Subject: Tracked robot for culvert and stairwell inspection

Hello,

Our crews inspect road culverts and building basements, and too often a person has to crawl in. We need a battery-driven tracked inspection robot with a pair of powered climbing flippers and a stereo camera head. We will take 20 a year.

It goes in through openings 600 mm wide and works under 400 mm of headroom. With the flippers stowed, it has to turn round on the spot in a box culvert 900 mm wide. The floor is wet and gritty, with loose stones up to 30 mm high and standing water of the same depth. In buildings it climbs stairs of 35 degrees with 180 mm risers. The flippers must give 127 N m at peak. One person carries it down the bank, so we want 20 kg without payload.

On the level it should reach 1 m/s. It runs on 24 V and should drive for 0.8 h on a charge, at an average of 145 W. If the radio link, the computer or the power drops out, it must stop and stay where it is, even on the stairs. We also want a stop button on the robot itself.

Our navigation computers are two PC/104 stacks of 90 by 96 mm cards, 25 W each. The cameras' lenses should be at least 100 mm apart. Behind the head we bolt on instruments of up to 2 kg, with four M4 screws on a 60 by 40 mm rectangle.

A small machine and sheet-metal shop will build it. There is no money for moulds or press tools, and one fitter does the assembly. Works cost should stay under 20,000 euros each.

Please send us a proposal.

Regards,
Culvert inspection team

# The design

**What the stairs and the narrow culvert ask**

At 35 degrees, 180 mm risers put the stair edges 180 / sin 35° = 314 mm apart. To rest on two edges at all times, the robot needs 628 mm of straight track. Main tracks of that length would make it 795 mm long, and with flippers beside them it would sweep a 942 mm circle, too much for the 900 mm culvert. So I keep the axles 457.2 mm apart and let the flippers add the rest. They are 218 mm between axes. Turned down about 12 degrees behind the tail, their lower runs lie in line with the main belts and give 670 mm. Stowed, the robot is 624 mm long and sweeps 803 mm.

The flippers hinge on the tail axle and stow toward the nose. To mount a step, they lie flat on the floor beside the tracks while the body hinges up. They touch the floor 218 × cos 12° = 213 mm ahead of the axle. I estimate the centre of mass at 194 mm, which would leave the nose free, but by only 19 mm. It has to be worked out from the parts' masses.

**A hull that reaches under the belts**

With the hull wholly between the belts, the robot would be about 590 mm wide, which leaves 5 mm a side in the opening. Instead, the inner half of each 76.2 mm belt passes over and under the hull and its side plates. That brings the width to 513 mm over the screw heads.

The price is that no wheel can be as wide as its belt. Each main wheel's rim is 37 mm wide and stops 1.5 mm from the side plate. Curved shoes back the inner half of the belt round nose and tail.

**Belts that slide**

Road wheels would roll more easily, but they need many more bearings and trap stones. I use slotted rails of UHMW polyethylene under nylon-faced belt teeth. They are cheap to mill, and the slots give a little under shocks.

Friction is the cost. I expect 21.2 kg, or 23.2 kg (227 N) with payload. At a coefficient of 0.2, each track needs 227 × 0.2 / 2 × 0.073 m = 1.7 N m on the level. Wet grit can raise that and wears rails and teeth; both are to be tested.

**Two tracks round one flipper shaft**

The flipper shaft runs through the drive axle, so the track motors can't sit there. Each 90 W motor lies in the hull. A 15:1 gearhead and a 24:11 roller chain, 32.7:1 together, turn a hollow sleeve in two 6806 bearings. The sleeve carries main and flipper pulley as one. One motor lies above the axle plane and the other below it. Their axes are 38 mm apart, so the 35 mm motors pass each other in the middle.

A motor's continuous 0.1 N m gives about 2.6 N m at a track. Stairs ask 227 × sin 35° / 2 × 0.073 = 4.8 N m, and about 6.1 with rail friction. The 10 N m peak covers that, but only for a short time, so each driver board lowers its current limit as the thermistor in its motor warms. At that peak the chain pulls 10 / 0.0243 = 410 N.

A spring-applied brake of 0.4 N m on each motor holds 13 N m at the track without power. Both tracks' brakes also close before a warm motor's limit is lowered, as 2.6 N m against 4.8 could let the robot roll back down the stairs onto someone. The motor's driver reports the heat on the bus, and the computer withholds the pulse that keeps the brakes open. The driver lowers its limit only when it reads that the stop circuit has dropped. The climb then waits until the motors have cooled and the full limit is back.

**127 N m at the flippers**

Lifting the nose takes about 208 N × 0.194 m = 40 N m. A chain as last stage would see 127 / 0.0243 = 5.2 kN on a sprocket of the tracks' size, too much for this small chain. I choose a strain-wave reducer of 100:1 behind a 64:15 spur stage. Its 88 mm case fits in the rounded tail, where the hull sheets stop short.

One motor turns both flippers through one 20 mm steel shaft. Two drives would move them separately, but would add a second motor, reducer and clutch to both mass and price.

A blow on a flipper must not reach the reducer, so a friction clutch slips first. Two disc springs press it with 9.4 kN: 2 × 9400 N × 0.0258 m × 0.3 = 145 N m. The reducer bears 157 N m at repeated peaks. At 145 N m the shaft's 16 mm square, if one arm takes it all, sees about 145 / (0.208 × 0.016³) = 170 MPa, which quenched and tempered 42CrMo4 bears, as it yields in shear at about 430 MPa. Fatigue at the keyway and the square's root has to be worked out. An encoder on the shaft itself keeps the flippers' position through a slip.

**Plate, sheet and bar for twenty a year**

Without moulds, the shop's own pieces are cut from stock. The side plates are 7075-T6, milled from one side with 2 mm ribs and webs. One drawing serves both sides, as the left plate is the right one turned over. Pulleys and main idlers are turned from acetal, then milled to 18 spokes. They need round corners that a cutter can reach.

Tray and cover are 2 mm 5052-H32, laser-cut and bent at an inside radius of one thickness, with reliefs at the ends of the bends. A 1.2 mm 7075 skid plate is bonded under the tray, and two sawn angles stiffen it across.

Belts, chains, bearings, seals, motors, reducer, cameras and computers are bought. The cleats are cut from strip and welded to the belts.

**Head, boards and heat**

Both cameras sit in one milled bar, 118 mm apart, so that they can't shift against each other. The inertial unit and its compass stand on top, clear of the motors' steel.

The lithium-ion battery lies low between the axles. A nickel-cadmium one of 120 Wh would weigh 3 kg and last 120 / 145 = 0.83 h when new, which leaves almost nothing for ageing cells. Fourteen high-drain 21700 cells, seven in series and two abreast, hold 14 × 3.6 V × 4 Ah = 202 Wh. With their case and a protection board I estimate them at 1.3 kg. The case fills the cradle on the floor and lifts its socket over the middle tube. A charger of 29.4 V and 1.5 A comes with the robot, and no other may be used.

Each computer stack passes about 16 W through a soft pad and a spreader into the tray. The driver boards give their heat to the same floor.

**Stops, and leads that cross no joint**

Every motor is in the hull, so all joints can turn without end. The flipper motor's leads and the drivers' supply pass through an edged window in the bulkhead, and the leads of deck and hatch have loops for opening.

A 30 mm mushroom button, a loss of power or 0.2 s without a pulse from the computer drops one relay circuit. That cuts and shorts the motors and closes the brakes. Releasing the button starts nothing.

**Building it and getting back in**

The fitter builds each side with spindle, motor and rails, then joins both sides over the flipper drive and two cross tubes. Each side gets its wheels as soon as it is in place. Tray, head and shoes follow, then the battery. Then the belts go on: an idler backs off 13 mm so that the belt's guide rib passes the rims. The flipper arms, the tail cap and the lids come last.

For service, a lid behind the head opens the board bay. The tail cap draws off backward between the belts. That bares the clutch screws, and the chains can be reached past the edges of the opening.

**Against the brief**

- Opening of 600 mm: met, 513 mm.
- Headroom of 400 mm: met while it stands on its tracks, 296 mm at the aerial's tip and 340 mm with the flippers upright. With its nose lifted beyond about 13 degrees it needs more; whether it must climb in there has to be asked of the crews.
- Turning in 900 mm: 803 mm fits. At an assumed grip of 0.8 the skid turn takes 0.8 × 227 × 0.457 / 4 / 0.318 × 0.073 = 4.8 N m a track, 6.5 with rail friction, within the 10 N m peak; to be tested.
- Stones of 30 mm: met, 35 mm under the tail's screw heads.
- Water of 30 mm: the lowest seam is 37 mm up. Its gasket is to be tested, and so are the seals of the flipper tips, which dip in when lowered. The robot must not wade deeper than its belly.
- Stairs: torque suffices, 6.1 N m against 10, and 670 mm of track always reaches two edges. The centre of mass lies between them at all times only within a window of 670 − 628 = 42 mm, which has to be checked by calculation with payload; climbing, motor heat and the braking of a warm robot are to be tested.
- Flippers, 127 N m: motor, reducer and clutch are laid out for it as a peak, to be tested. The continuous rating is 29 N m, so lifts are short.
- Mass of 20 kg: missed, at an estimated 21.2 kg. The belts' inner rails and shoes, the brakes and the skid plate are part of that. The last 1.2 kg must come off parts other than the battery. Which of them can be lighter and still bear their loads has to be worked out.
- Speed of 1 m/s: 200 rpm × 0.457 m gives 1.5 m/s unloaded; to be tested under load.
- Run time on 24 V: to be tested. To last until its cells have faded to 80%, the battery must hold 0.8 h × 145 W / 0.8 = 145 Wh. It holds 202 Wh, which even then gives 202 × 0.8 / 145 = 1.1 h.
- Holding on stairs without power: the brakes suffice, 13 N m against 4.8. The cleats' grip on the edges is to be tested.
- Stop on a lost computer, and the button: provided, to be tested. On a lost link the computer's software withholds its pulse, which is also to be tested.
- Computers, lens spacing and instrument screws: met, with two stacks of 90 by 96 mm, lenses 118 mm apart and four M4 nuts on 60 by 40 mm. The computers' cooling is to be tested.
- Payload of 2 kg: carried on the service lid, to be tested.
- Cost: not costed; quotes and shop hours have to be added up before release. Milling from stock, bent sheet, bought belts and one flipper drive serve it.
- Twenty a year without moulds or press tools: met.

Weak spots remain. The track motors' rating allows only about 6.5 degrees of continuous climb at a friction of 0.2. The outer 39 mm of each main belt has no rail between the wheels; how far it bends up on a stair edge has to be worked out. A tenth of a millimetre of clutch wear costs about 7 N m, so the clutch needs resetting.

Besides these and what is still to be tested, worked out or asked, one point is open, and the model that follows doesn't contain it yet:

- The last 1.2 kg: holds up release, as one person carries the robot.

design.py (build123d, millimetres) builds the pieces and their assembly, and ends with product, the parts list, where each made piece names the folder of its shop programs. Its other words: bodies: what moves as one, the first standing still; joins: how the copies of a body hold; joints: a tree, each at 0 in the pose drawn; couples: gears, screws, belts and cables; cables: drawn only; order: each copy with the way it comes from, and how far; show: about six seconds of the product at work; carries: the load of its use; yearly: how many are made in a year; spec: the ratings, loads, sizes and flows of such a product; drives: what moves each axis; tools: tool points with their payload; unit: two parts of one bought reducer or screw; tolerances: datums, sizes and fits that matter, by piece. Part 1 of 5:

FILE: design.py
"""Tracked culvert and urban inspection robot: two cleated belts, two stowed flippers, a stereo sensor head."""
import math

from build123d import *


# A name that ends in _X is a distance from the robot's middle plane. Pieces of the running gear are drawn with z
# outward and x toward the drive axle; the left side is the right one turned over. Turned pieces list (diameter, length).

# Fits and fasteners
# Screws in metal go in with thread locker, but for those of the lids and the battery strap
# The hull's fixed seams and the squares of the cross shaft get a bead of sealant
FIT, BEARING_FIT = 0.05, 0.03  # play of a slip fit, and of a bearing's standing ring
PRESS, SOFT_PRESS = 0.015, 0.09  # interference in metal (m5, N7), where retaining compound backs it up, and in acetal
LEAD_IN = 0.4
PITCH = {2.5: 0.45, 3: 0.5, 4: 0.7, 6: 1}
CLEARANCE = {2.5: 2.9, 3: 3.4, 4: 4.5, 6: 6.6}
TAP_DEPTH = {2.5: 7, 3: 7.5, 4: 10.5}  # blind threads
CLINCH_HOLE, LARGE_CLINCH_HOLE = 4.2, 5.4  # M3 and M4
STANDOFF_H, STRAP_STANDOFF_D = 8, 7.1  # the battery strap's standoffs are M4

# Belts: ISO 5296 section H, 540H300 and 300H200, with a V rib
TOOTH_PITCH, TOOTH_H, TOOTH_ROOT, TOOTH_FLANK = 12.7, 2.3, 6.1, 20
PULLEY_TEETH, MAIN_TEETH, FLIPPER_TEETH, CLEAT_EVERY = 36, 108, 60, 6
PITCH_R = PULLEY_TEETH * TOOTH_PITCH / math.tau
PULLEY_R, BELT_BACK = 72.1, 2
IDLER_R, TIP_R = PULLEY_R - TOOTH_H, 25
MAIN_W, FLIPPER_W = 76.2, 50.8
MAIN_X, FLIPPER_X = 159, 227
MAIN_RIB_X, FLIPPER_RIB_X = 178, 221.5  # in the middle of the wheels' faces
RIB_ROOT, RIB_TIP, RIB_H, RIB_PLAY = 6, 3, 5, 0.5
CLEAT_H, CLEAT_T, CLEAT_EDGE = 9.5, 5, 0.5
MAIN_FIRST_TOOTH = 0.5
MAIN_FIRST_CLEAT, FLIPPER_FIRST_CLEAT = (2.5, 5.5), (5, 0)  # in teeth, right and left
WHEELBASE, ARM_REACH = 457.2, 218
AXLE_Z = PULLEY_R + BELT_BACK + CLEAT_H

# Side plates
PLATE_X, PLATE_T, PLATE_H, PLATE_WEB = 146, 12, 80, 2
PLATE_OUT_X = PLATE_X + PLATE_T
RIB_T, POCKET_R = 2, 3.2
BAY, FIRST_CROSS = 78, 46
CROSSES = [FIRST_CROSS + k * BAY for k in range(5)]
NODES = [y + BAY / 2 for y in CROSSES[:-1]]
NODE_PAD, NODE_HOLE_Z, NODE_PAIR = 10, 34.5, 10
POCKETS_FROM, POCKETS_TO, TUBE_PAD_R, IDLER_PAD = 20, 386, 19, (63, 25)
TAIL_FROM, TAIL_RAMP, TAIL_BLEND = 405, 5, 5.2
SUPPORT_Y = NODES[2]
HULL_NODES = [y for y in NODES if y != SUPPORT_Y]
SUPPORT_W, SUPPORT_H, SUPPORT_BODY, SUPPORT_FOOT, SUPPORT_EDGE, SUPPORT_WALL = 25, 42, 56, 5, 5, 6

# Cross tubes
TUBE_D, TUBE_BORE, MID_TUBE_Y = 25, 21, 280
FLANGE_D, FLANGE_T, PILOT_D, PILOT_L, PLUG_D, PLUG_L = 48, 7, 8, 4, 21.5, 16
TUBE_L = 2 * (PLATE_X - FLANGE_T)
TUBE_PCD, TUBE_PIN_D, TUBE_PIN_L, TUBE_PIN_IN = 32, 4, 24, 8
TENSION_TRAVEL = (-2, 13)  # backed off, the idler gives 26 of slack; the belt's rib needs 24 to pass both rims
BLOCK_Y, BLOCK_SIZE, BLOCK_SCREWS, TENSION_SCREW_L = 57.5, (8, 26, 8), 17, 30

# Rails
RAIL_L, RAIL_H, RAIL_LEAN, RAIL_FOOT, RAIL_CAP = 184, 29, 30, 5, 4
RAIL_SLOTS, RAIL_SLOT_PITCH, RAIL_SLOT_W, SLOT_R = 18, 10, 7.2, 2.1
RAIL_MIRROR_Y = CROSSES[2]
RAIL_SCREWS = [14, NODES[0], NODES[1]]
RAIL_ACCESS_D = 6.5
INNER_RAIL_X, INNER_RAIL_T, INNER_RAIL_FROM = 122, 10, 18  # on the belly, over the lower runs' inner edges
INNER_RAIL_NOTCH_R = 5
WEDGE_FROM, WEDGE_L, WEDGE_T, WEDGE_HIGH, WEDGE_LOW, WEDGE_LEAN = 37, 160, 8, 25.3, 5.2, 18
WEDGE_SLOTS, WEDGE_SLOT_PITCH, WEDGE_SLOT_W, WEDGE_FOOT, WEDGE_CAP = 10, 10.5, 7.8, 4, 3
WEDGE_SCREWS, WEDGE_ACCESS_D = [45.5, 104], 6  # the first screw stands amid a slot, between two webs

# Spoked wheels: each rim reaches from the side plate or the arm plate to the far edge of its belt, on a web in its middle
WHEEL_W, WHEEL_BORE, WHEEL_RING_D, WHEEL_PCD = 37, 64, 81, 72.5
SMALL_W, SMALL_BORE, SMALL_RING_D, SMALL_PCD = 40, 44, 61, 52.5  # the flipper pulley
SPOKES, SPOKE_T, WEB_W, RIM_R, RIM_EDGE_R, RING_T = 18, 2.6, 12, 63.5, 67, 2
WHEEL_X, SMALL_X = MAIN_RIB_X - WEB_W / 2, FLIPPER_RIB_X - WEB_W / 2
GROOVE_W, GROOVE_H, GROOVE_R = 7, 3, 2.1
KEY_NOTCH = 5

# Shoes: the inner half of a main belt passes round the hull, where no wheel can turn. Curved rails back it there, level with the straight ones
SHOE_R, SHOE_W = PLATE_H / 2 + RAIL_H, PLATE_OUT_X - INNER_RAIL_X
SHOE_T, SHOE_FILLET, SHOE_LEAD_IN = 4, 4.2, 7
NOSE_BOSSES, NOSE_BOSS_PITCH, NOSE_BOSS_D, NOSE_PCD, NOSE_PILOT = 5, 2 * 360 / SPOKES, 8, 119, (2.3, 15)
TAIL_RIBS, TAIL_FOOT, TAIL_FOOT_SCREW = 7, 16, 10
CARRIER_T, CARRIER_BORE, CARRIER_ARM = 3, 21, (14, 5)  # an arm's radii, at the axle and at its screw

# Idler hubs: two bearings 6808
IDLER_BEARING, IDLER_SEAL = (40, 52, 7), (42, 50, 4)
IDLER_FLANGE_D, IDLER_FLANGE_T, IDLER_BORE, IDLER_HUB_FLANGE, IDLER_HUB_L = 66, 3, 24, 6, 22
IDLER_CAP_D, RETAINING_RING, RETAINING_RING_PCD = 43, (49, 63.6), 57.5

# Drive spindles: two bearings 6806, small keys DIN 6885 for the sleeve's thin wall, circlips DIN 471
DRIVE_BEARING, DRIVE_SEAL = (30, 42, 7), (30, 37, 4)
HOLDER_X, HOLDER_END_X, HOLDER_PILOT, HOLDER_D, HOLDER_T, HOLDER_PCD, PLATE_LIP_D = 150, 191, 50, 70, 4, 60, 39
HOLDER_PILOT_L = PLATE_OUT_X - HOLDER_X - 0.2
END_FLOAT = 0.3
OUTER_BEARING_X = HOLDER_END_X - DRIVE_SEAL[2] - END_FLOAT - DRIVE_BEARING[2]
SLEEVE_X, SLEEVE_END_X, SLEEVE_D, SLEEVE_COLLAR, SLEEVE_BORE = 123, 221, 28, 33, 20.5
SPROCKET_X, SPROCKET_L, HUB_SEAT_X, HUB_FLANGE_T, HUB_SET_L = 132, 12, 193, 7, 8
HUB_X, HUB_WAIST_X, HUB_END_X, HUB_WAIST_D = WHEEL_X - RING_T, 196, 239, 44
HUB_WAIST_L = SMALL_X - HUB_FLANGE_T - HUB_WAIST_X
HUB_SET_X = HUB_WAIST_X + HUB_WAIST_L / 2
SLEEVE_CLIP, TIP_CLIP, CLIP_PLAY = (26.6, 33, 1.5), (14.3, 17.6, 1), 0.1  # groove, outside, thickness
BUSH_D, BUSH_L = 22, 10
ARM_BEARING, ARM_BEARING_SHOULDER = (20, 37, 9), 34  # 6904, in the flipper belt's plane
ARM_BEARING_X = FLIPPER_X - ARM_BEARING[2] / 2
SPROCKET_KEY, HUB_KEY, CLUTCH_KEY, MOTOR_KEY = (4, 10, 2.5), (4, 20, 2.5), (6, 36, 3.5), (3, 10, 1.8)  # side, length, depth in the shaft
SPROCKET_KEY_X, HUB_KEY_X, KEY_TOP_PLAY = 138, 208, 0.3

# Track drives: gearhead 15 to 1 and ANSI 25 chain 24 to 11 make 32.7 to 1
CHAIN_PITCH, ROLLER_D, CHAIN_INSIDE, CHAIN_W, CHAIN_H, CHAIN_LINKS = 6.35, 3.3, 3.2, 7.4, 5.8, 38
BIG_TEETH, SMALL_TEETH, SPROCKET_T = 24, 11, 2.8
CHAIN_CENTRES, CHAIN_ANGLE = 63.7, 162.7
MOTOR_AT = Rot(0, 0, CHAIN_ANGLE) * Pos(CHAIN_CENTRES, 0)
GEARHEAD, MOTOR, ENCODER, BRAKE = (42, 55), (35, 71), (32, 12), (32, 19)
GEARHEAD_PILOT, GEARHEAD_PCD, GEARHEAD_SHAFT = 25, 35, 8
MOTOR_PILOT, MOTOR_PCD, MOTOR_SHAFT, MOTOR_FLAT = 18, 26, 6, 0.5
MOUNT_X, MOUNT_FLOOR, MOUNT_ROOM, MOUNT_HEAD_ROOM, MOUNT_TRAVEL = 124, 4, (17.5, 30), 10.5, 1.5
MOUNT_OUTLINE = [(-85, -39), (-72, -39), (-53, -13), (-39, 1), (-39, 40), (-85, 40)]
MOUNT_WEB_SCREWS, MOUNT_PLATE_SCREW = [(-81, 33), (-81, -33)], (-58, -10)
SPROCKET_HUBS, SPROCKET_SET_Z = (38, 15), 8.5

# Flipper drive: spur stage 64 to 15 and strain-wave gear 100 to 1 make 427 to 1
SHAFT_D, SHAFT_SQUARE, SHAFT_END_X = 20, 16, 251.5
SQUARE_CORNERS_D = 19  # over the corners of the shaft's squares, which clear the round corners in the arms
MODULE, GEAR_TEETH, PINION_TEETH, SHIFT, BACKLASH, WAVE_RATIO = 0.8, 64, 15, 0.3, 0.06, 100
PINION_ANGLE = 220
PINION_AT = Rot(0, 0, PINION_ANGLE) * Pos(MODULE * (GEAR_TEETH + PINION_TEETH) / 2, 0)
GEAR_X, GEAR_W, GEAR_BORE, GEAR_PCD, GEAR_SHOULDER = 9.5, 6, 21, 28, 3
PINION_X, PINION_W, PINION_HUB, PINION_SET_Z, PINION_ROOM = 9, 7, (10.4, 6), 10, 16
BULKHEAD_X, BULKHEAD_T, BULKHEAD_R, BULKHEAD_EYE, BULKHEAD_EYE_D = 17, 8, 40, 21, TUBE_D + 0.2
BULKHEAD_FEET, BULKHEAD_WINDOW, CABLE_WINDOW, EDGING_T = [-130, -95], (-118, -8), (44, 26), 1
BULKHEAD_SHOULDER, MOTOR_WINDOW, BRAKE_WINDOW, PLUG_WAY = -82, MOTOR[0] + 2, BRAKE[0] + 2, 3
MOTOR_FACE_X = BULKHEAD_X + BULKHEAD_T
GEAR_BEARING, WAVE_BEARING, OUTPUT_BEARING, BEARING_LIP = (25, 37, 7), (35, 47, 7), (50, 66, 8), (3, 1)  # 6805, 6807, cross roller ring
GEAR_BEARING_X = BULKHEAD_X - END_FLOAT
CASE_D, CASE_ROOM, CASE_RIM = 88, (66, 9), 2.5
WAVE_BEARING_X = BULKHEAD_X - CASE_ROOM[1] - WAVE_BEARING[2]
# The reducer is a cup-type component set of size 25, without housing or bearings: 85 across, 0.42 kg.
# It bears 67 N m for good, 157 at repeated peaks and 284 for a moment. Gear case and output housing carry it and keep its grease.
SPLINE, SPLINE_PILOT, REDUCER_PCD, CASE_DOWEL = (85, 10), (67, 3), 75, (5, 12)
# Pilots centre both splines, and coiled spring pins ISO 8748 (10 kN in single shear) carry their torque. The pins' holes in gear case and
# clutch body lie near the top of the standard's H12, which leaves room for the scatter of the reducer's own holes; the pins spring out into them.
REDUCER_DOWEL, REDUCER_DOWEL_BORE, REDUCER_DOWEL_SEAT = (5, 12), 2.5, 5.1
CUP, CUP_WALL, CUP_BOSS, CUP_BORE, OUTPUT_PCD, WAVE_W, WAVE_SEAT = (62.5, 32), 0.6, (40, 3), 22, 31, 9, 2
# The flexspline's pins bottom in blind holes, which also keep the reducer's grease out of the dry clutch
OUTPUT_DOWEL_DEPTH, OUTPUT_DOWEL_PILOT = REDUCER_DOWEL[1] - CUP_BOSS[1] - LEAD_IN, (4.9, 0.5)  # reamed; drilled beyond it
SPLINE_X = WAVE_BEARING_X - BEARING_LIP[1]
CASE_X, WAVE_X, CUP_X = SPLINE_X - CASE_RIM, SPLINE_X - SPLINE[1], SPLINE_X - 0.5 - CUP[1]
GEAR_END_X = WAVE_X + WAVE_W - WAVE_SEAT
OUTPUT_RECESS, OUTPUT_SHOULDER, OUTPUT_CLIP = 1.5, (54, 1.5), (48.8, 53.4, 1.5)  # snap ring SW 50
HOUSING_X = CUP_X - OUTPUT_CLIP[2] - CLIP_PLAY - OUTPUT_BEARING[2]
HOUSING_D, HOUSING_ROOM, HOUSING_FLANGE = 70, 65, 8
OUTPUT_X = CUP_X + OUTPUT_RECESS
CLUTCH_D, CLUTCH_ROOM, CLUTCH_FLOOR, CLUTCH_PCD, CLUTCH_GAP, CLUTCH_FLOAT = 79, 64, 19.5, 71.5, 0.5, 0.5
LINING_T, LINING_BORE, CLUTCH_DISC_T, CLUTCH_BOSS = 2, 38, 4, (30.6, 36)
PRESSURE_T, PRESSURE_BORE, LUGS, LUG_W, LUG_PLAY, LUG_SINK, SETTING_RING = 5, 36, 3, 12, 0.1, 1.5, (44, 5)
DISC_SPRING, DISC_SPRING_FREE, DISC_SPRING_FITTED = (31, 63, 3), 4.8, 3.85  # two in series: 9.4 kN at 1.9 of travel
CLUTCH_PACK = CLUTCH_FLOOR + 2 * LINING_T + CLUTCH_DISC_T
CLUTCH_STACK = CLUTCH_PACK + PRESSURE_T + 2 * DISC_SPRING_FITTED
CLUTCH_KEY_X = OUTPUT_X - CLUTCH_FLOOR - LINING_T - (CLUTCH_DISC_T + CLUTCH_BOSS[1]) / 2
ANGLE_ENCODER, ANGLE_ENCODER_PCD, ANGLE_ENCODER_HUB, ANGLE_ENCODER_CUT, ANGLE_SET_Z = (38, 12), 46, (26, 19), 8, 15.5

# Flipper arms
ARM_X, ARM_T, ARM_WEB, ARM_HUB_R, ARM_TIP_R, ARM_TAPER, ARM_SHOULDER = 243, 12, 2, 16, 22, 5, 21
ARM_RIM, ARM_RIB = 4.5, 2.5
ARM_NOSE_R, ARM_NOSE_BLEND = TIP_R - 1, 30  # the nose backs the belt's outer edge beside the tip idler
ARM_NODES, ARM_RIB_ROOTS, ARM_PAD_R, ARM_POCKET_R = [64, 120, 176], [ARM_SHOULDER, 76, 139], 6, 2.7
ARM_NODE_HOLES, ARM_NODE_D = [Pos(x - 3.5, 0) for x in ARM_NODES], 2.5
ARM_CAP_D, ARM_CAP_T, ARM_CAP_SEAT, ARM_BOSS_NOSE = 24, 2, (24.5, 3), 2.5
SQUARE_X = ARM_BEARING_X + ARM_BEARING[2] + END_FLOAT
ARM_BOSS_L, ARM_CAP_X = ARM_X - SQUARE_X, ARM_X + ARM_T - ARM_CAP_SEAT[1]
TIP_PCD, TIP_FLANGE, TIP_BEARING, TIP_SEAL, TIP_BLOCK_AT = 25, (34, 6), (15, 24, 5), (18, 24, 3), 176  # bearings 6802
TIP_TRAVEL = (-8, 2)  # backed off, the tip gives 15 of slack; it needs 7.4 to pass under the belt's rib
TIP_X, TIP_END_X, TIP_BEARINGS_X, TIP_STUB_X = 205.5, 236.5, (213, 228), 210
TIP_CAP_D, TIP_CAP_T, TIP_CAP_PCD, TIP_CAP_THREAD, TIP_CAP_SEAT = 45, 4, 35, 9, 3.5

# Hull
HULL_R, HULL_T, CAP_T = 43, 2, 1.5
SERVICE_Y, SERVICE_OPENING, SERVICE_LID, SERVICE_SCREWS, SERVICE_ROWS = 332, (222, 84), (238, 116), (-111, -37, 37, 111), 100
PAYLOAD_SCREWS = (60, 40)  # M4, on the service lid
STOP_AT, STOP_HEAD, STOP_BUSH, STOP_COLLAR, STOP_BODY, STOP_NUT = (-46, 406), (30, 9), (16, 12), (22, 12), 27, (19, 4)  # M16 x 1
BELLY_Z, COVER_Z = AXLE_Z - HULL_R, AXLE_Z + HULL_R
FLOOR_Z = BELLY_Z + HULL_T
HULL_FLANGE, FLANGE_FROM, FLANGE_TO, HULL_GAP, RELIEF = 15, 66, 340, 0.3, 3
RELIEF_L = 4 * HULL_T + 2 * RELIEF
LAP, TAIL_SCREWS, CORNER_X = 16, (-110, -55, 0, 55, 110), 128
TAIL_ROOM = 18  # the sheets end so far before the drive axle, clear of reducer and clutch
TAIL_OPENING_X, TAIL_CAP_X = 106, 118  # the tail cap passes between the main belts
SKID, SKID_FROM = (236, 440, 1.2), -20
CHIN_Y, CHIN_ANGLE, CHIN_L, CHIN_SCREW_AT, CHIN_SCREWS = -25, 35, 45, 19, 6

# Sensor head
NOSE_W, HEAD_W, PANEL_T, CHEEK_T = 238, 220, 2, 6
CHEEK_X = HEAD_W / 2 - CHEEK_T
EDGE_X = HEAD_W / 2 - CHEEK_T / 2
FACE_Y, DECK_Z, HATCH_Y, HEAD_END_Y, THROAT_Y = -62, 176, 90, 268, -17
DECK_UNDER_Z = DECK_Z - PANEL_T
# The closed-cell gaskets keep out drips and grit; the hull breathes through two waterproof membranes in the deck, and doesn't wade deeper than its belly.
GASKET_W, GASKET_T, GASKET_FITTED, SPACER, COVER_SPACER, BROW_SEAL_W, DECK_BAR = 8, 3, 2, (3.2, 4.5), (3.2, 7), 16, (6, 8)
RIM_Z = DECK_UNDER_Z - GASKET_FITTED
FRONT_BAR_Y, GASKET_FROM = -37.3, -39
DECK_BAR_PLACES = [Pos(0, y, RIM_Z - DECK_BAR[1] / 2) for y in (HATCH_Y, FRONT_BAR_Y)]
BAR_LOW_Z, STRIP_Z, BAR_TOP_Z, BAR_BACK_Y, STRIP_TILT = 82, 107, 140, -42, 22
BAR_SCREWS_Z, BAR_SCREW_SEAT = (89, 100), (6.5, 4)
BAR_POCKETS = [(0, 111, 62, 53, 8), (0, 99, 62, 29, 14), (-94, 104, 15, 39, 8), (94, 104, 15, 39, 8)]  # x, z, width, height, depth
STRIP_SEAM, SPARE_SCREWS, BROW_NOTCH, CHIN_NOTCH = (1.2, 0.5), 22, (28, 2), (3, 10)
CAMERA_X, CAMERA_Z, SURROUND_AF, SURROUND_T, SURROUND_PLAY = 59, 113, 54, 6, 0.3
BAFFLES = [(49, 3), (43, 3), (38, 4), (33, 10)]
BARREL, SURROUND_RELIEF, CAMERA_PCD, CAMERA_BODY, LENS = (48, 14), 0.3, 41, (40, 21), (30, 8)
LAMPS_X, LAMP_D, LAMP_SEAT, LAMP_PROUD, LAMP_STEM = (-102, -17, 17, 102), 27, 7, 1, 8
LENS_OPENING, CAMERA_THREAD, LAMP_SEAT_D, LAMP_THREAD = LENS[0] + 1, 6, LAMP_D + 0.2, LAMP_STEM + 2
PANEL_BAR_SCREWS = [(s * x, z) for s in (-1, 1) for x, z in ((CAMERA_X - 24, 87), (CAMERA_X + 24, 87), (115, 103))]
PANEL_LOW_Z, PANEL_FLANGE = 77, 32
BROW_Y, BROW_ANGLE, BROW_L, BROW_EAR, BROW_SCREWS = -72.5, 45, 48, 8.5, (20, 38)
DECK_Y = BROW_Y + (DECK_UNDER_Z - BAR_TOP_Z) / math.tan(math.radians(BROW_ANGLE))
WINDOW_AT, WINDOW, WINDOW_LAP = (42, 25), (83, 19), 5
DECK_SCREWS, HATCH_SCREWS, CHEEK_SCREWS = (-14, 84), (98, 177, 256), (20, 130, 240)
BACK_WALL_Y, BACK_SCREWS_Z, BACK_WALL_POCKET = 263, (137, 158), (184, 37, 4.5)
UNIT_SCREWS, UNITS_Y, UNITS_Z = 30, (-14, 70), (152, 146)
MODEM, RECEIVER, TRANSMITTER = (80, 34, 14), (44, 20, 12), (56, 32, 12)
RANGER, RANGER_AT = (44, 20), (4, 5)

# Deck fittings
DOME, DOME_Y, DOME_CORNER, DOME_EDGE, DOME_SCREWS = (73, 70, 17), 1, 22, 12, 40
AERIAL_X, AERIAL_Y, AERIAL_HOLE, WHIP_L, WHIP_D, WHIP_TIP = 97, -28, 6.5, 106, 5, (8, 14)
SOCKET_D, SOCKET_NUT, SOCKET_H, SOCKET_TAIL = 6.35, (9, 2), 10, 7  # SMA, 1/4-36
STUB_AT, STUB_L = (-93, 104), 38
FAN_AT, FAN_INLET = (-62, 30), (26, 22)
FAN, FAN_SCREWS, FAN_OPENING, FAN_GAP, MESH_T = (40, 10), 32, 37, 8, 0.4  # the deck's fan stirs the inside air along the hull
VENTS_AT, VENT, VENT_PITCH = (69, 29), (14, 4), 9.5
LONG_PAD, LONG_PAD_AT, SHORT_PAD, SHORT_PAD_AT, PAD_T = (24, 56), (-95, 50), (22, 34), (-80, -7), 2
SOCKETS_Y, DATA_SOCKET, POWER_SOCKET = 130, (-16, 33), (16, 22)  # place, width
SOCKET_BODY, SOCKET_RIM, SOCKET_FLANGE_T = (14, 9), 1.5, 2
SOCKET_NECK, SOCKET_SCREW_IN, SOCKET_SEAL, SOCKET_SEAL_FITTED = (6, 8), 4, (3, 2), 1.6
MAIN_SWITCH_AT, RESET_AT, CHARGE_AT = (44, 113), (30, 113), (-62, 143)
SWITCH_BUSH, JACK_THREAD = (6, 7), 8  # M6 x 0.75 and M8 x 1
JACK_FLANGE, JACK_BORE = (10, 2), 5.6
MODULE_W, MODULE_D, MODULE_Y, MODULE_Z, MODULE_TRAY_H, MODULE_LID_H = 170, 40, 220, 187, 26, 18
MODULE_WALL, MODULE_END, MODULE_EDGE, MODULE_LID_SCREWS = 2.5, 9, 1, (161, 30)
MODULE_LEADS, MODULE_LEAD_Z, MODULE_LEAD_D, MODULE_LID_THREAD = (-66, -24, 56), 7, 6.5, 9
GROMMET_BORE, GROMMET_LIP = 4.3, (8.5, 1.2)
BRACKET_FOOT, BRACKET_H, BRACKET_SCREWS, BRACKET_SCREW_X, BRACKET_SCREW_Z = 36, 52, 18, 62, 21

# Under the covers
BATTERY, BATTERY_Y, STRAP_W, STRAP_EDGE, STRAP_SCREW_X, STRAP_SCREWS = (166, 134, 63), 190, 60, 5, 96, 40
PULL_LOOP, WEBBING_T, BATTERY_KEY_AT, BATTERY_KEY, BATTERY_KEY_ROOM = (80, 20, 24), 1.2, (49, 33), (3, 10), 8
FOAM_W, FOAM_X, FOAM_T, FOAM_FITTED, BATTERY_PLAY, STRAP_TAB = 16, 72, 4, 3, 0.4, (56, 20)
STACK, STACK_X, STACK_Y, STACK_PITCH = (96, 90), 51, 74, 15.2  # PC/104
STACK_HOLES = [Pos(-42.9, -40), Pos(-42.9, 40), Pos(42.9, -37.5), Pos(42.9, 36.2)]  # PC/104 mounting holes, the wider pair at the bus connector
STACK_FOOT, STACK_CARDS, HEADER, HEADERS_APART = 6, 4, (76, 10), 72
HEAT_PLATE, SPREADER, STACK_PAD_T = (60, 60, 2), (76, 70, 3), 1.25
STACK_FAN_X, STACK_FAN_Z, FAN_BRACKET, FAN_FOOT_SCREWS = 114, 31, (44, 22), (14, 28)  # bracket: width, foot; screws: place, spacing
FLOOR_RIB, FLOOR_RIB_T, FLOOR_RIB_L, FLOOR_RIB_SCREW = 20, 2, 282, (104, 12)
BATTERY_Z, INSULATOR_T = FLOOR_Z + FLOOR_RIB_T, 0.5
BOARD_T, BOARDS_Y = 1.6, 333
DRIVER_BOARD, DRIVERS_X, POWER_BOARD, POWER_X = (48, 76), (-107, -58, -9), (108, 76), 84
DRIVER_HOLES = [Pos(0, -34), Pos(0, 34), Pos(20, 0)]  # every board screw lies under the service opening
POWER_HOLES = [Pos(x, y) for x in (-50, 23) for y in (-34, 34)]
BOARD_Z = BELLY_Z + STANDOFF_H
BOARD_HOLE_D, FUSE_AT, FUSE_PEG_D = 3.2, (-14, -29), 2.4
DRIVER_PLUGS = {"supply": (-20, -2), "motor": (-6.5, 17.5), "encoder": (20, -22), "angle": (-21, -22), "bus in": (-13, -33), "bus out": (13, -33), "brake": (20, -12)}
POWER_PLUGS = {"battery": (-36, -29), "driver 1": (-31, -2), "driver 2": (-39, -2), "driver 3": (-47, -2), "left computer": (35, -12), "right computer": (46, -16),
               "charge": (32, -33), "main switch": (23, -23), "stop": (3, 32), "bus": (-32, 29)}
INERTIAL, INERTIAL_SCREWS = (82, 30, 28), 70
MOTOR_PLUG, GAP_PAD, GAP_PAD_AT = (6, 16, 9), (24, 24, 7), (11, 17)
BATTERY_SOCKET, BATTERY_SOCKET_X, BATTERY_SOCKET_Y = (16, 16, 8), POWER_X + POWER_PLUGS["battery"][0], 49


def sin(degrees):
    return math.sin(math.radians(degrees))


def cos(degrees):
    return math.cos(math.radians(degrees))


def tan(degrees):
    return math.tan(math.radians(degrees))


ON_BASE = (Align.CENTER, Align.CENTER, Align.MIN)
HANGING = (Align.CENTER, Align.CENTER, Align.MAX)
FLIP = Rot(180, 0, 0)
ALONG_X = Rot(0, 90, 0)
ALONG_Y = Rot(-90, 0, 0)
FORWARD = Rot(90, 0, 0)


def up(z):
    return Pos(0, 0, z)


def circle_of(pcd, count, start=0):
    return [Rot(0, 0, start + 360 * k / count) * Pos(pcd / 2, 0) for k in range(count)]


def corners(width, depth):
    return [Pos(i * width / 2, j * depth / 2) for i in (-1, 1) for j in (-1, 1)]


def pair(spacing):
    return [Pos(i * spacing / 2, 0) for i in (-1, 1)]


def on(base, places):
    return [base * place for place in places]


def tapped(places, size, depth=None):
    """Tapped holes; a blind one has its pilot three pitches deeper."""
    with Locations(*places):
        Hole(size / 2, depth)
        if depth:
            Hole((size - PITCH[size]) / 2, depth + 3 * PITCH[size])


def drilled(places, d, depth=None):
    with Locations(*places):
        Hole(d / 2, depth)


def countersunk(places, size):
    """Seats for ISO 10642 heads."""
    with Locations(*places):
        Hole(CLEARANCE[size] / 2)
        Cone(size / 2, 1.12 * size, 0.62 * size, align=HANGING, mode=Mode.SUBTRACT)


def travel_slots(places, travel, width):
    """Slots along x, from the first travel to the second."""
    with Locations(*[place.position + (sum(travel) / 2, 0) for place in places]):
        SlotCenterToCenter(travel[1] - travel[0], width, mode=Mode.SUBTRACT)


def half_section(outside, inside=(), lead_in=LEAD_IN):
    """Half section of a turned piece, with a lead-in on each outer corner."""
    def stairs(steps):
        z, points = 0, []
        for d, length in steps:
            points += [(d / 2, z), (d / 2, z + length)]
            z += length
        return points
    points = [Vector(p) for p in stairs(outside) + stairs(inside or [(0, sum(length for _, length in outside))])[::-1]]
    outer = [b for a, b, c in zip(points[-1:] + points, points, points[1:] + points[:1])
             if b.X and (b - a).cross(c - b).Z > 0 and min((b - a).length, (c - b).length) > 2.2 * lead_in]
    with BuildSketch(Plane.XZ) as section:
        Polygon(*points, align=None)
        if lead_in and outer:
            chamfer([v for v in section.vertices() if any((Vector(v) - p).length < 1e-6 for p in outer)], lead_in)
    return section.sketch


def turned(outside, inside=(), lead_in=LEAD_IN):
    with BuildPart() as piece:
        revolve(half_section(outside, inside, lead_in), Axis.Z)
    return piece.part


def plain_ring(bore, d, width):
    return turned([(d, width)], [(bore, width)], 0)


def milled(region, radius, margin=0):
    """What a cutter of that radius clears of a region, keeping a margin."""
    return [offset(offset(face, -radius - margin), radius) for face in region.faces()]


def two_circles(r0, r1, distance):
    """The outline of a belt round a circle at the origin and another along +x."""
    lean = math.degrees(math.asin((r0 - r1) / distance))
    a, b = (r0 * sin(lean), r0 * cos(lean)), (distance + r1 * sin(lean), r1 * cos(lean))
    with BuildSketch() as outline:
        with BuildLine():
            ThreePointArc(a, (-r0, 0), (a[0], -a[1]))
            Line((a[0], -a[1]), (b[0], -b[1]))
            ThreePointArc((b[0], -b[1]), (distance + r1, 0), b)
            Line(b, a)
        make_face()
    return outline.sketch


def loop_place(step, r0, r1, distance, pitch, steps0, steps1):
    """A tooth or roller of a loop round a wheel at the origin and another along -x; its x points outward."""
    lean = math.degrees(math.asin((r0 - r1) / distance))
    wrap0, run, wrap1 = steps0 * (90 + lean) / 360, distance * cos(lean) / pitch, steps1 * (90 - lean) / 360
    whole = round(2 * (wrap0 + run + wrap1))
    step, side = (step, 1) if step <= whole / 2 else (whole - step, -1)
    if step <= wrap0:
        return Rot(0, 0, side * 360 * step / steps0) * Pos(r0, 0)
    if step <= wrap0 + run:
        return Rot(0, 0, side * (90 + lean)) * Pos(r0, side * (step - wrap0) * pitch)
    return Pos(-distance, 0) * Rot(0, 0, side * (180 - 360 * (whole / 2 - step) / steps1)) * Pos(r1, 0)


def belt_place(tooth, idler_r, distance):
    """A tooth's root on the inner face of a belt."""
    r1 = PITCH_R - IDLER_R + idler_r
    return loop_place(tooth, PITCH_R, r1, distance, TOOTH_PITCH, PULLEY_TEETH, math.tau * r1 / TOOTH_PITCH) * Pos(PULLEY_R - PITCH_R, 0)


def keyway_top(shaft, key):
    return shaft / 2 + key[0] - key[2] + KEY_TOP_PLAY


def keyway(shaft, key, length):
    Box(keyway_top(shaft, key), key[0], length, align=(Align.MIN, Align.CENTER, Align.MIN), mode=Mode.SUBTRACT)


def key_place(shaft, key, z):
    return Pos(shaft / 2 - key[2], 0, z) * ALONG_X


def make_key(key):
    with BuildPart() as piece:
        with BuildSketch():
            SlotOverall(key[1], key[0])
        extrude(amount=key[0])
    return piece.part


def flat_ring(bore, d, t, holes=(), size=4):
    with BuildPart() as ring:
        with BuildSketch():
            Circle(d / 2)
            Circle(bore / 2, mode=Mode.SUBTRACT)
        extrude(amount=t)
        if holes:
            drilled(holes, CLEARANCE[size])
    return ring.part


# Hole patterns that two pieces and their screws share
TUBE_HOLES = circle_of(TUBE_PCD, 6, 30)
HOLDER_HOLES = circle_of(HOLDER_PCD, 6)
WHEEL_HOLES = circle_of(WHEEL_PCD, 6, 30)
SMALL_HOLES = circle_of(SMALL_PCD, 6, 30)
RETAINING_RING_HOLES = circle_of(RETAINING_RING_PCD, 6, 30)
TIP_HOLES = circle_of(TIP_PCD, 6, 30)
TIP_CAP_HOLES = circle_of(TIP_CAP_PCD, 6)
MOTOR_HOLES = circle_of(MOTOR_PCD, 4, 45 - PINION_ANGLE)
MOTOR_SEATS = on(Pos(PINION_AT.position) * FLIP, MOTOR_HOLES)
GEARHEAD_HOLES = circle_of(GEARHEAD_PCD, 4, 35)
SPLINE_HOLES = circle_of(REDUCER_PCD, 8, PINION_ANGLE)
REDUCER_HOLES = SPLINE_HOLES[1:]  # the pinion takes the first one's place
REDUCER_DOWEL_HOLES = circle_of(REDUCER_PCD, 2, PINION_ANGLE + 67.5)
CASE_DOWEL_HOLES = circle_of(REDUCER_PCD, 2, PINION_ANGLE + 112.5)
OUTPUT_HOLES = circle_of(OUTPUT_PCD, 6)
OUTPUT_DOWEL_HOLES = circle_of(OUTPUT_PCD, 3, 30)
GEAR_HOLES = circle_of(GEAR_PCD, 4)
CLUTCH_HOLES = circle_of(CLUTCH_PCD, 6)
LUG_PLACES = circle_of(CLUTCH_ROOM, LUGS, 30)
ANGLE_ENCODER_HOLES = circle_of(ANGLE_ENCODER_PCD, 2, PINION_ANGLE - 90)
NODE_HOLES = corners(NODE_PAIR, 2 * NODE_HOLE_Z)
HULL_HOLES = [Pos(y, 0) * hole for y in HULL_NODES for hole in NODE_HOLES]
BLOCK_HOLES = on(Rot(0, 0, 90), pair(BLOCK_SCREWS))
PLATE_TAPS = on(Pos(SUPPORT_Y, 0), NODE_HOLES) + on(Pos(BLOCK_Y, 0), BLOCK_HOLES)
TIP_BLOCK_HOLES = on(Pos(TIP_BLOCK_AT, 0), BLOCK_HOLES)
SPARE_TAPS = [Pos(y, 0, PLATE_T) * hole for y in CROSSES[1:] if y != MID_TUBE_Y for hole in pair(NODE_PAIR)]
MOUNT_HOLES = [Pos(*at) for at in [*MOUNT_WEB_SCREWS, MOUNT_PLATE_SCREW]]
TUBE_PIN_HOLES = [up(z) * ALONG_X for z in (TUBE_PIN_IN, TUBE_L - TUBE_PIN_IN)]
PLUG_PIN_HOLE = up(PILOT_L + FLANGE_T + TUBE_PIN_IN) * ALONG_X
SPROCKET_SET_HOLE = Rot(0, 0, 180) * Pos(SPROCKET_HUBS[1] / 2, 0, SPROCKET_SET_Z) * ALONG_X
PINION_SET_HOLE = Pos(PINION_HUB[0] / 2, 0, PINION_SET_Z) * ALONG_X
HUB_SET_HOLE = Pos(HUB_WAIST_D / 2, 0, HUB_SET_X - HUB_X) * ALONG_X
BULKHEAD_FOOT_HOLES = [Pos(x, HULL_T - HULL_R, BULKHEAD_T / 2) * FORWARD for x in BULKHEAD_FEET]
DRIVE_AXLE = Pos(WHEELBASE, 0)
TAIL_SCREW_Y = WHEELBASE - TAIL_ROOM - LAP / 2
TONGUE_SCREWS = (TAIL_SCREW_Y, WHEELBASE - TAIL_FOOT_SCREW)  # the tongue's own, and the tail shoe's
TONGUE_TAPS = [Pos(y, 0, PLATE_T / 2) * edge * up(HULL_R - HULL_T) for y in TONGUE_SCREWS for edge in (ALONG_Y, FORWARD)]
TAIL_SHOE_HOLES = [Pos(-TAIL_FOOT_SCREW, 0, SHOE_W - PLATE_T / 2) * edge * up(HULL_R + SHOE_T) for edge in (ALONG_Y, FORWARD)]
NOSE_RAYS = [Rot(0, 0, 180 + NOSE_BOSS_PITCH * (k - NOSE_BOSSES // 2)) for k in range(NOSE_BOSSES)]
NOSE_SHOE_HOLES = [ray * Pos(NOSE_PCD / 2, 0) for ray in NOSE_RAYS]
RAIL_PLACES = [up(PLATE_T / 2) * edge * end * Pos(0, PLATE_H / 2, -PLATE_T / 2)
               for edge in (Pos(), FLIP) for end in (Pos(), Pos(2 * RAIL_MIRROR_Y, 0) * Rot(0, 180, 0))]
RAIL_HOLES = [Pos(y, 0, PLATE_T / 2) * ALONG_Y for y in RAIL_SCREWS]
INNER_RAIL_H = SHOE_R - HULL_R
INNER_RAIL_PLACES = [side * Pos(0, WHEELBASE / 2) * Rot(0, 0, turn) * ALONG_Y * Pos(INNER_RAIL_FROM - WHEELBASE / 2, 0, -INNER_RAIL_T / 2)
                     for side in pair(2 * INNER_RAIL_X + INNER_RAIL_T) for turn in (90, -90)]
INNER_RAIL_HOLES = [Pos(y, 0, INNER_RAIL_T / 2) * ALONG_Y for y in RAIL_SCREWS[::2]]  # none lies under the boards
INNER_RAIL_FIXINGS = [rail * hole for rail in INNER_RAIL_PLACES for hole in INNER_RAIL_HOLES]
WEDGE_HOLES = [Pos(x, 0, WEDGE_T / 2) * ALONG_Y for x in WEDGE_SCREWS]


def arm_edge(x):
    return ARM_TIP_R / cos(ARM_TAPER) + (ARM_REACH - x) * tan(ARM_TAPER)


WEDGE_PLACES = [up(ARM_T / 2) * edge * Pos(WEDGE_FROM, arm_edge(WEDGE_FROM), -WEDGE_T / 2) * Rot(0, 0, -ARM_TAPER) for edge in (Pos(), FLIP)]


# ---------------------------------------------------------------- Frame

def side_plate_pockets():
    """Triangles between the crossed ribs, cut short where a node or an axle needs metal."""
    half = BAY / 2
    short = half - NODE_PAD
    cells = [[(y - half, 0), (y + half, 0), (y + NODE_PAD, short), (y - NODE_PAD, short)] for y in NODES]
    cells += [[(y, 0), (y + short, short), (y + short, half), (y - short, half), (y - short, short)] for y in CROSSES]
    field = Pos(POCKETS_FROM, 0) * Rectangle(POCKETS_TO - POCKETS_FROM, PLATE_H, align=(Align.MIN, Align.CENTER))
    field -= Pos(MID_TUBE_Y, 0) * Circle(TUBE_PAD_R)
    field -= Rectangle(*IDLER_PAD, align=(Align.MIN, Align.CENTER))
    upper = Sketch() + [milled(Polygon(*cell, align=None) & field, POCKET_R, RIB_T / 2)[0] for cell in cells]
    return upper + mirror(upper, Plane.XZ)


def make_side_plate():
    """Behind the rails it widens to the hull's inside, as a seat for the tongues of belly and cover."""
    pockets = up(PLATE_WEB) * side_plate_pockets()
    seat, centre = HULL_R - HULL_T, WHEELBASE - HULL_GAP
    ramp = [(TAIL_FROM, PLATE_H / 2), (TAIL_FROM + TAIL_RAMP, seat), (centre, seat)]
    with BuildPart() as plate:
        with BuildSketch() as outline:
            with BuildLine():
                Polyline((0, PLATE_H / 2), *ramp)
                mirror(about=Plane.XZ)
                CenterArc((0, 0), PLATE_H / 2, 90, 180)
                CenterArc((centre, 0), seat, -90, 180)
            make_face()
            fillet(outline.vertices().filter_by_position(Axis.X, TAIL_FROM - 1, TAIL_FROM + 1), TAIL_BLEND)
            travel_slots([Pos()], TENSION_TRAVEL, PILOT_D)
            travel_slots(TUBE_HOLES, TENSION_TRAVEL, CLEARANCE[4])
            with Locations(*on(DRIVE_AXLE, MOUNT_HOLES)):  # the motor mount slides to tension the chain
                SlotCenterToCenter(MOUNT_TRAVEL, CLEARANCE[4], mode=Mode.SUBTRACT)
        extrude(amount=PLATE_T)
        extrude(pockets, PLATE_T, dir=(0, 0, 1), mode=Mode.SUBTRACT)
        with Locations(DRIVE_AXLE * up(PLATE_T)):
            CounterBoreHole(PLATE_LIP_D / 2, HOLDER_PILOT / 2, PLATE_OUT_X - HOLDER_X)
        tapped(on(DRIVE_AXLE, HOLDER_HOLES), 4)
        drilled([Pos(MID_TUBE_Y, 0)], PILOT_D)
        drilled(on(Pos(MID_TUBE_Y, 0), TUBE_HOLES), CLEARANCE[4])
        drilled(HULL_HOLES, CLEARANCE[3])
        tapped(PLATE_TAPS, 3)
        tapped(SPARE_TAPS + TONGUE_TAPS, 3, TAP_DEPTH[3])
        tapped([rail * hole for rail in RAIL_PLACES for hole in RAIL_HOLES], 3, TAP_DEPTH[3])
    return plate.part


def make_cross_tube():
    seat = PLUG_L + 1
    with BuildPart() as tube:
        revolve(half_section([(TUBE_D, TUBE_L)], [(PLUG_D, seat), (TUBE_BORE, TUBE_L - 2 * seat), (PLUG_D, seat)]), Axis.Z)
        drilled(TUBE_PIN_HOLES, TUBE_PIN_D)
    return tube.part


def make_tube_flange():
    with BuildPart() as flange:
        revolve(half_section([(PILOT_D - 2 * FIT, PILOT_L), (FLANGE_D, FLANGE_T), (PLUG_D - FIT, PLUG_L)]), Axis.Z)
        tapped(TUBE_HOLES, 4)
        drilled([PLUG_PIN_HOLE], TUBE_PIN_D)
    return flange.part


def slotted_rail(height, t, holes):
    lean, slot_h = tan(RAIL_LEAN), height - RAIL_FOOT - RAIL_CAP
    with BuildSketch() as slot:
        Polygon((0, 0), (RAIL_SLOT_W, 0), (RAIL_SLOT_W + lean * slot_h, slot_h), (lean * slot_h, slot_h), align=Align.CENTER)
        fillet(slot.vertices(), SLOT_R)
    middle = RAIL_FOOT + slot_h / 2
    with BuildPart() as rail:
        with BuildSketch() as outline:
            Polygon((0, 0), (RAIL_L, 0), (RAIL_L + lean * height, height), (lean * height, height), align=None)
            fillet(outline.vertices(), 1.5)
            with Locations((RAIL_L / 2 + lean * middle, middle)), GridLocations(RAIL_SLOT_PITCH, 0, RAIL_SLOTS, 1):
                add(slot.sketch, mode=Mode.SUBTRACT)
        extrude(amount=t)
        with Locations(*on(Pos(0, height), holes)):
            CounterBoreHole(CLEARANCE[3] / 2, RAIL_ACCESS_D / 2, height - RAIL_FOOT)
    return rail.part


def make_main_rail():
    return slotted_rail(RAIL_H, PLATE_T, RAIL_HOLES)


def make_inner_rail():
    """Two notches in its foot clear the heads of the stack fan's screws."""
    blank = slotted_rail(INNER_RAIL_H, INNER_RAIL_T, INNER_RAIL_HOLES)
    with BuildPart() as rail:
        add(blank)
        drilled(on(Pos(STACK_Y - INNER_RAIL_FROM, RAIL_FOOT / 2 - INNER_RAIL_NOTCH_R), pair(FAN_FOOT_SCREWS[1])), 2 * INNER_RAIL_NOTCH_R)
    return rail.part


def corners_at(section, radius):
    return [v for v in section.vertices() if abs(Vector(v).length - radius) < 0.01]

def make_nose_shoe():
    """Hangs on its carrier, clear of the hull through the idler's whole travel. A driver reaches its screws between the idler's spokes."""
    ends = [ray * Pos(SHOE_R, side * (NOSE_BOSS_D + SHOE_R) / 2) for ray, side in ((NOSE_RAYS[0], -1), (NOSE_RAYS[-1], 1))]
    with BuildPart() as shoe:
        with BuildSketch() as section:
            Circle(SHOE_R)
            Circle(SHOE_R - SHOE_T, mode=Mode.SUBTRACT)
            split(bisect_by=Plane.YZ, keep=Keep.BOTTOM)
            with Locations(*ends):
                Rectangle(SHOE_R, SHOE_R, mode=Mode.SUBTRACT)
            with Locations(*NOSE_SHOE_HOLES):
                Circle(NOSE_BOSS_D / 2)
                Rectangle(SHOE_R - (SHOE_T + NOSE_PCD) / 2, NOSE_BOSS_D, align=(Align.MIN, Align.CENTER))
            fillet(corners_at(section, SHOE_R - SHOE_T), SHOE_FILLET)
            fillet(corners_at(section, SHOE_R), SHOE_LEAD_IN)
        extrude(amount=SHOE_W)
        drilled(on(up(SHOE_W), NOSE_SHOE_HOLES), *NOSE_PILOT)
    return shoe.part


def make_shoe_carrier():
    """Clamped under the idler holder, so that the nose shoe follows the idler when the belt is tensioned."""
    arm = two_circles(*CARRIER_ARM, NOSE_PCD / 2)
    with BuildPart() as carrier:
        with BuildSketch() as outline:
            Circle(IDLER_FLANGE_D / 2)
            with Locations(*NOSE_RAYS):
                add(arm)
            fillet(corners_at(outline, IDLER_FLANGE_D / 2), CARRIER_T / 2)
            Circle(CARRIER_BORE / 2, mode=Mode.SUBTRACT)
        extrude(amount=CARRIER_T)
        drilled(TUBE_HOLES, CLEARANCE[4])
        drilled(NOSE_SHOE_HOLES, CLEARANCE[3])
    return carrier.part


def make_tail_shoe():
    """Its ribs stand on the hull's tongues, and its feet are screwed through these into the side plate."""
    with BuildPart() as shoe:
        with BuildSketch() as section:
            Circle(SHOE_R)
            Circle(SHOE_R - SHOE_T, mode=Mode.SUBTRACT)
            split(bisect_by=Plane.YZ.offset(-SHOE_T / 2))
            with PolarLocations(0, TAIL_RIBS, -90, 180, endpoint=True):
                Rectangle(SHOE_R - SHOE_T / 2, SHOE_T, align=(Align.MIN, Align.CENTER))
            Rectangle(TAIL_FOOT, 2 * (HULL_R + SHOE_T), align=(Align.MAX, Align.CENTER))
            with Locations((-TAIL_FOOT, 0)):
                SlotCenterToCenter(2 * TAIL_FOOT, 2 * HULL_R, mode=Mode.SUBTRACT)
            fillet(corners_at(section, SHOE_R - SHOE_T) + corners_at(section, math.hypot(SHOE_T / 2, HULL_R + SHOE_T)), SHOE_FILLET)
            fillet([v for v in corners_at(section, SHOE_R) if v.X < 0], SHOE_LEAD_IN)
            chamfer(section.vertices().group_by(Axis.X)[0], 1)
        extrude(amount=SHOE_W)
        drilled(TAIL_SHOE_HOLES, CLEARANCE[3], SHOE_T)
    return shoe.part


def make_arm_support():
    with BuildPart() as support:
        with BuildSketch(Plane.YZ) as side:
            Rectangle(PLATE_H, SUPPORT_FOOT, align=(Align.CENTER, Align.MIN))
            Rectangle(SUPPORT_BODY, SUPPORT_H, align=(Align.CENTER, Align.MIN))
            fillet(side.vertices().group_by(Axis.Y)[-1], SUPPORT_EDGE)
            fillet(side.vertices().group_by(Axis.Y)[1].sort_by(Axis.X)[1:3], POCKET_R)
            with Locations((0, SUPPORT_H / 2)):
                RectangleRounded(SUPPORT_BODY - 2 * SUPPORT_WALL, SUPPORT_H - 2 * SUPPORT_WALL, SUPPORT_WALL, mode=Mode.SUBTRACT)
        extrude(amount=SUPPORT_W / 2, both=True)
        drilled(NODE_HOLES, CLEARANCE[3])
    return support.part


def make_tension_block():
    with BuildPart() as block:
        with BuildSketch():
            RectangleRounded(*BLOCK_SIZE[:2], 1)
        extrude(amount=BLOCK_SIZE[2])
        drilled(BLOCK_HOLES, CLEARANCE[3])
        tapped([up(BLOCK_SIZE[2] / 2) * ALONG_X], 4)
    return block.part


# ---------------------------------------------------------------- Wheels and belts

def spoked_wheel(radius, width, bore, ring_d, holes, first_tooth=None):
    floor, overhang = PULLEY_R - RIB_H - RIB_PLAY, (width - WEB_W) / 2
    with BuildSketch() as window:
        Circle(RIM_R)
        Circle(ring_d / 2 + 0.5, mode=Mode.SUBTRACT)
        apex = SPOKE_T / 2 / sin(180 / SPOKES)
        Polygon((apex, 0), (apex + radius, -radius * tan(180 / SPOKES)), (apex + radius, radius * tan(180 / SPOKES)), align=None, mode=Mode.INTERSECT)
        fillet([v for v in window.vertices() if abs(v.Y) > 1], POCKET_R)
    with BuildSketch() as groove:
        Trapezoid(GROOVE_W, GROOVE_H, 90 - TOOTH_FLANK, rotation=90, align=(Align.CENTER, Align.MIN))
        fillet(groove.vertices().group_by(Axis.X)[0], GROOVE_R)
    with BuildPart() as wheel:
        with BuildSketch(Plane.XZ) as section:
            side = [(bore / 2, overhang), (RIM_R, overhang), (RIM_EDGE_R, 0), (radius, 0)]
            Polygon(*side, *[(r, width - z) for r, z in side[::-1]], align=None)
            chamfer(section.vertices().group_by(Axis.X)[0] + section.vertices().group_by(Axis.X)[-1], LEAD_IN)
        revolve(axis=Axis.Z)
        with BuildSketch(Plane.XZ), Locations((0, width / 2)):  # channel for the belt's V rib
            narrow, wide = RIB_TIP / 2 + RIB_PLAY, RIB_ROOT / 2 + RIB_PLAY
            Polygon((floor, -narrow), (PULLEY_R, -wide), (PULLEY_R, wide), (floor, narrow), align=None)
        revolve(axis=Axis.Z, mode=Mode.SUBTRACT)
        with BuildSketch():
            with PolarLocations(0, SPOKES):
                add(window.sketch)
            if first_tooth is not None:
                with PolarLocations(radius, PULLEY_TEETH, first_tooth * 360 / PULLEY_TEETH):
                    add(groove.sketch)
        extrude(amount=width, mode=Mode.SUBTRACT)
        drilled(holes, CLEARANCE[4])
    return wheel.part


def make_idler_wheel():
    """The rim passes over the tension screw, which a key reaches through the notch."""
    blank = spoked_wheel(IDLER_R, WHEEL_W, WHEEL_BORE, WHEEL_RING_D, WHEEL_HOLES)
    with BuildPart() as wheel:
        add(blank)
        Box(IDLER_R, KEY_NOTCH, KEY_NOTCH, align=(Align.MIN, Align.CENTER, Align.MIN), mode=Mode.SUBTRACT)
    return wheel.part


def make_main_pulley():
    return spoked_wheel(PULLEY_R, WHEEL_W, WHEEL_BORE, WHEEL_RING_D, WHEEL_HOLES, MAIN_FIRST_TOOTH)


def make_flipper_pulley():
    return spoked_wheel(PULLEY_R, SMALL_W, SMALL_BORE, SMALL_RING_D, SMALL_HOLES, 0)


def make_wheel_ring():
    return flat_ring(WHEEL_BORE + 0.3, WHEEL_RING_D, RING_T, WHEEL_HOLES)


def make_pulley_ring():
    return flat_ring(SMALL_BORE + 0.3, SMALL_RING_D, RING_T, SMALL_HOLES)


def make_belt(idler_r, distance, width, teeth, first_tooth, rib_z):
    inner = Rot(0, 0, 180) * two_circles(PULLEY_R, idler_r + TOOTH_H, distance)
    outer = Rot(0, 0, 180) * two_circles(PULLEY_R + BELT_BACK, idler_r + TOOTH_H + BELT_BACK, distance)
    sunk = BELT_BACK / 2
    with BuildPart() as belt:
        with BuildSketch(Plane.XY.offset(-width / 2)):
            add(outer)
            add(inner, mode=Mode.SUBTRACT)
            with Locations(*[belt_place(first_tooth + k, idler_r, distance) * Pos(sunk, 0) for k in range(teeth)]):
                Trapezoid(TOOTH_ROOT + 2 * sunk * tan(TOOTH_FLANK), TOOTH_H + sunk, 90 - TOOTH_FLANK, rotation=90, align=(Align.CENTER, Align.MIN))
        extrude(amount=width, dir=(0, 0, 1))
        with BuildSketch(Plane.XZ), Locations((PULLEY_R, rib_z)):
            Polygon((-RIB_H, -RIB_TIP / 2), (sunk, -RIB_ROOT / 2), (sunk, RIB_ROOT / 2), (-RIB_H, RIB_TIP / 2), align=None)
        sweep(path=inner.wire())
    return belt.part


def cleat(length):
    with BuildPart() as piece:
        with BuildSketch(), Locations((CLEAT_H / 2, 0)):
            RectangleRounded(CLEAT_H, CLEAT_T, CLEAT_EDGE)
        extrude(amount=length / 2, both=True)
    return piece.part


def make_main_cleat():
    return cleat(MAIN_W)


def make_flipper_cleat():
    return cleat(FLIPPER_W)


# ---------------------------------------------------------------- Idlers

def make_idler_holder():
    neck = WHEEL_X - PLATE_OUT_X - CARRIER_T - IDLER_FLANGE_T
    with BuildPart() as holder:
        revolve(half_section([(IDLER_FLANGE_D, IDLER_FLANGE_T), (IDLER_SEAL[0], neck), (IDLER_BEARING[0] - BEARING_FIT, IDLER_HUB_L)],
                             [(IDLER_BORE, IDLER_FLANGE_T + neck + IDLER_HUB_L)]), Axis.Z)
        drilled(TUBE_HOLES, CLEARANCE[4])
    return holder.part


def make_idler_hub():
    with BuildPart() as hub:
        revolve(half_section([(WHEEL_RING_D, IDLER_HUB_FLANGE), (WHEEL_BORE - FIT, IDLER_HUB_L)],
                             [(IDLER_SEAL[1], IDLER_HUB_FLANGE), (IDLER_BEARING[1] - PRESS, IDLER_HUB_L)]), Axis.Z)
        tapped(WHEEL_HOLES, 4)
        tapped(on(up(IDLER_HUB_FLANGE + IDLER_HUB_L), RETAINING_RING_HOLES), 2.5, TAP_DEPTH[2.5])
    return hub.part


def make_idler_spacer():
    length = IDLER_HUB_L - 2 * IDLER_BEARING[2]
    return turned([(IDLER_CAP_D, length)], [(IDLER_BEARING[0] + 0.2, length)], 0.3)


def make_idler_cap():
    return flat_ring(IDLER_BORE, IDLER_CAP_D, RING_T, TUBE_HOLES)


def make_retaining_ring():
    return flat_ring(*RETAINING_RING, RING_T, RETAINING_RING_HOLES, 2.5)


# ---------------------------------------------------------------- Track drives

def make_drive_holder():
    length = HOLDER_END_X - PLATE_OUT_X + HOLDER_PILOT_L
    with BuildPart() as holder:
        revolve(half_section([(HOLDER_PILOT - FIT, HOLDER_PILOT_L), (HOLDER_D, HOLDER_T), (HOLDER_PILOT - 1, length - HOLDER_PILOT_L - HOLDER_T)],
                             [(DRIVE_BEARING[1] + BEARING_FIT, length - DRIVE_SEAL[2]), (DRIVE_SEAL[1], DRIVE_SEAL[2])]), Axis.Z)
        drilled(HOLDER_HOLES, CLEARANCE[4])
    return holder.part


def make_drive_sleeve():
    seat, journal, groove = SLEEVE_D - FIT, DRIVE_BEARING[0] + PRESS, SLEEVE_CLIP[2] + CLIP_PLAY
    ends = [(seat, SPROCKET_X - groove), (SLEEVE_CLIP[0], SPROCKET_X), (seat, SPROCKET_X + SPROCKET_L), (journal, HOLDER_X + DRIVE_BEARING[2]),
            (SLEEVE_COLLAR, OUTER_BEARING_X), (journal, HUB_SEAT_X), (seat, SLEEVE_END_X)]
    outside = [(d, x - before) for (d, x), before in zip(ends, [SLEEVE_X] + [x for _, x in ends])]
    with BuildPart() as sleeve:
        revolve(half_section(outside, [(BUSH_D, BUSH_L), (SLEEVE_BORE, SLEEVE_END_X - SLEEVE_X - BUSH_L)]), Axis.Z)
        for key, x in ((SPROCKET_KEY, SPROCKET_KEY_X), (HUB_KEY, HUB_KEY_X)):
            with BuildSketch(key_place(SLEEVE_D, key, x - SLEEVE_X)):
                SlotOverall(key[1], key[0] - PRESS)  # P9
            extrude(amount=key[0], mode=Mode.SUBTRACT)
    return sleeve.part


def make_drive_hub():
    """Carries both pulleys, and the cross shaft's bearing and seal; its bell reaches over the holder as a labyrinth."""
    with BuildPart() as hub:
        revolve(half_section([(WHEEL_BORE - FIT, RING_T + WEB_W), (WHEEL_RING_D, HUB_FLANGE_T), (SMALL_RING_D, HUB_WAIST_X - WHEEL_X - WEB_W - HUB_FLANGE_T),
                              (HUB_WAIST_D, HUB_WAIST_L), (SMALL_RING_D, HUB_FLANGE_T), (SMALL_BORE - FIT, HUB_END_X - SMALL_X)],
                             [(HOLDER_PILOT + 1, HUB_SEAT_X - HUB_X), (SLEEVE_D, SLEEVE_END_X - HUB_SEAT_X),
                              (ARM_BEARING_SHOULDER, ARM_BEARING_X - SLEEVE_END_X), (ARM_BEARING[1] - PRESS, HUB_END_X - ARM_BEARING_X)]), Axis.Z)
        keyway(SLEEVE_D, HUB_KEY, HUB_END_X - HUB_X)
        tapped(WHEEL_HOLES, 4)
        tapped(on(up(SMALL_X - HUB_X), SMALL_HOLES), 4, HUB_FLANGE_T)
        drilled([HUB_SET_HOLE], 6, HUB_WAIST_D / 2)  # M6, over the key
    return hub.part


def sprocket_radius(teeth):
    return CHAIN_PITCH / 2 / sin(180 / teeth)
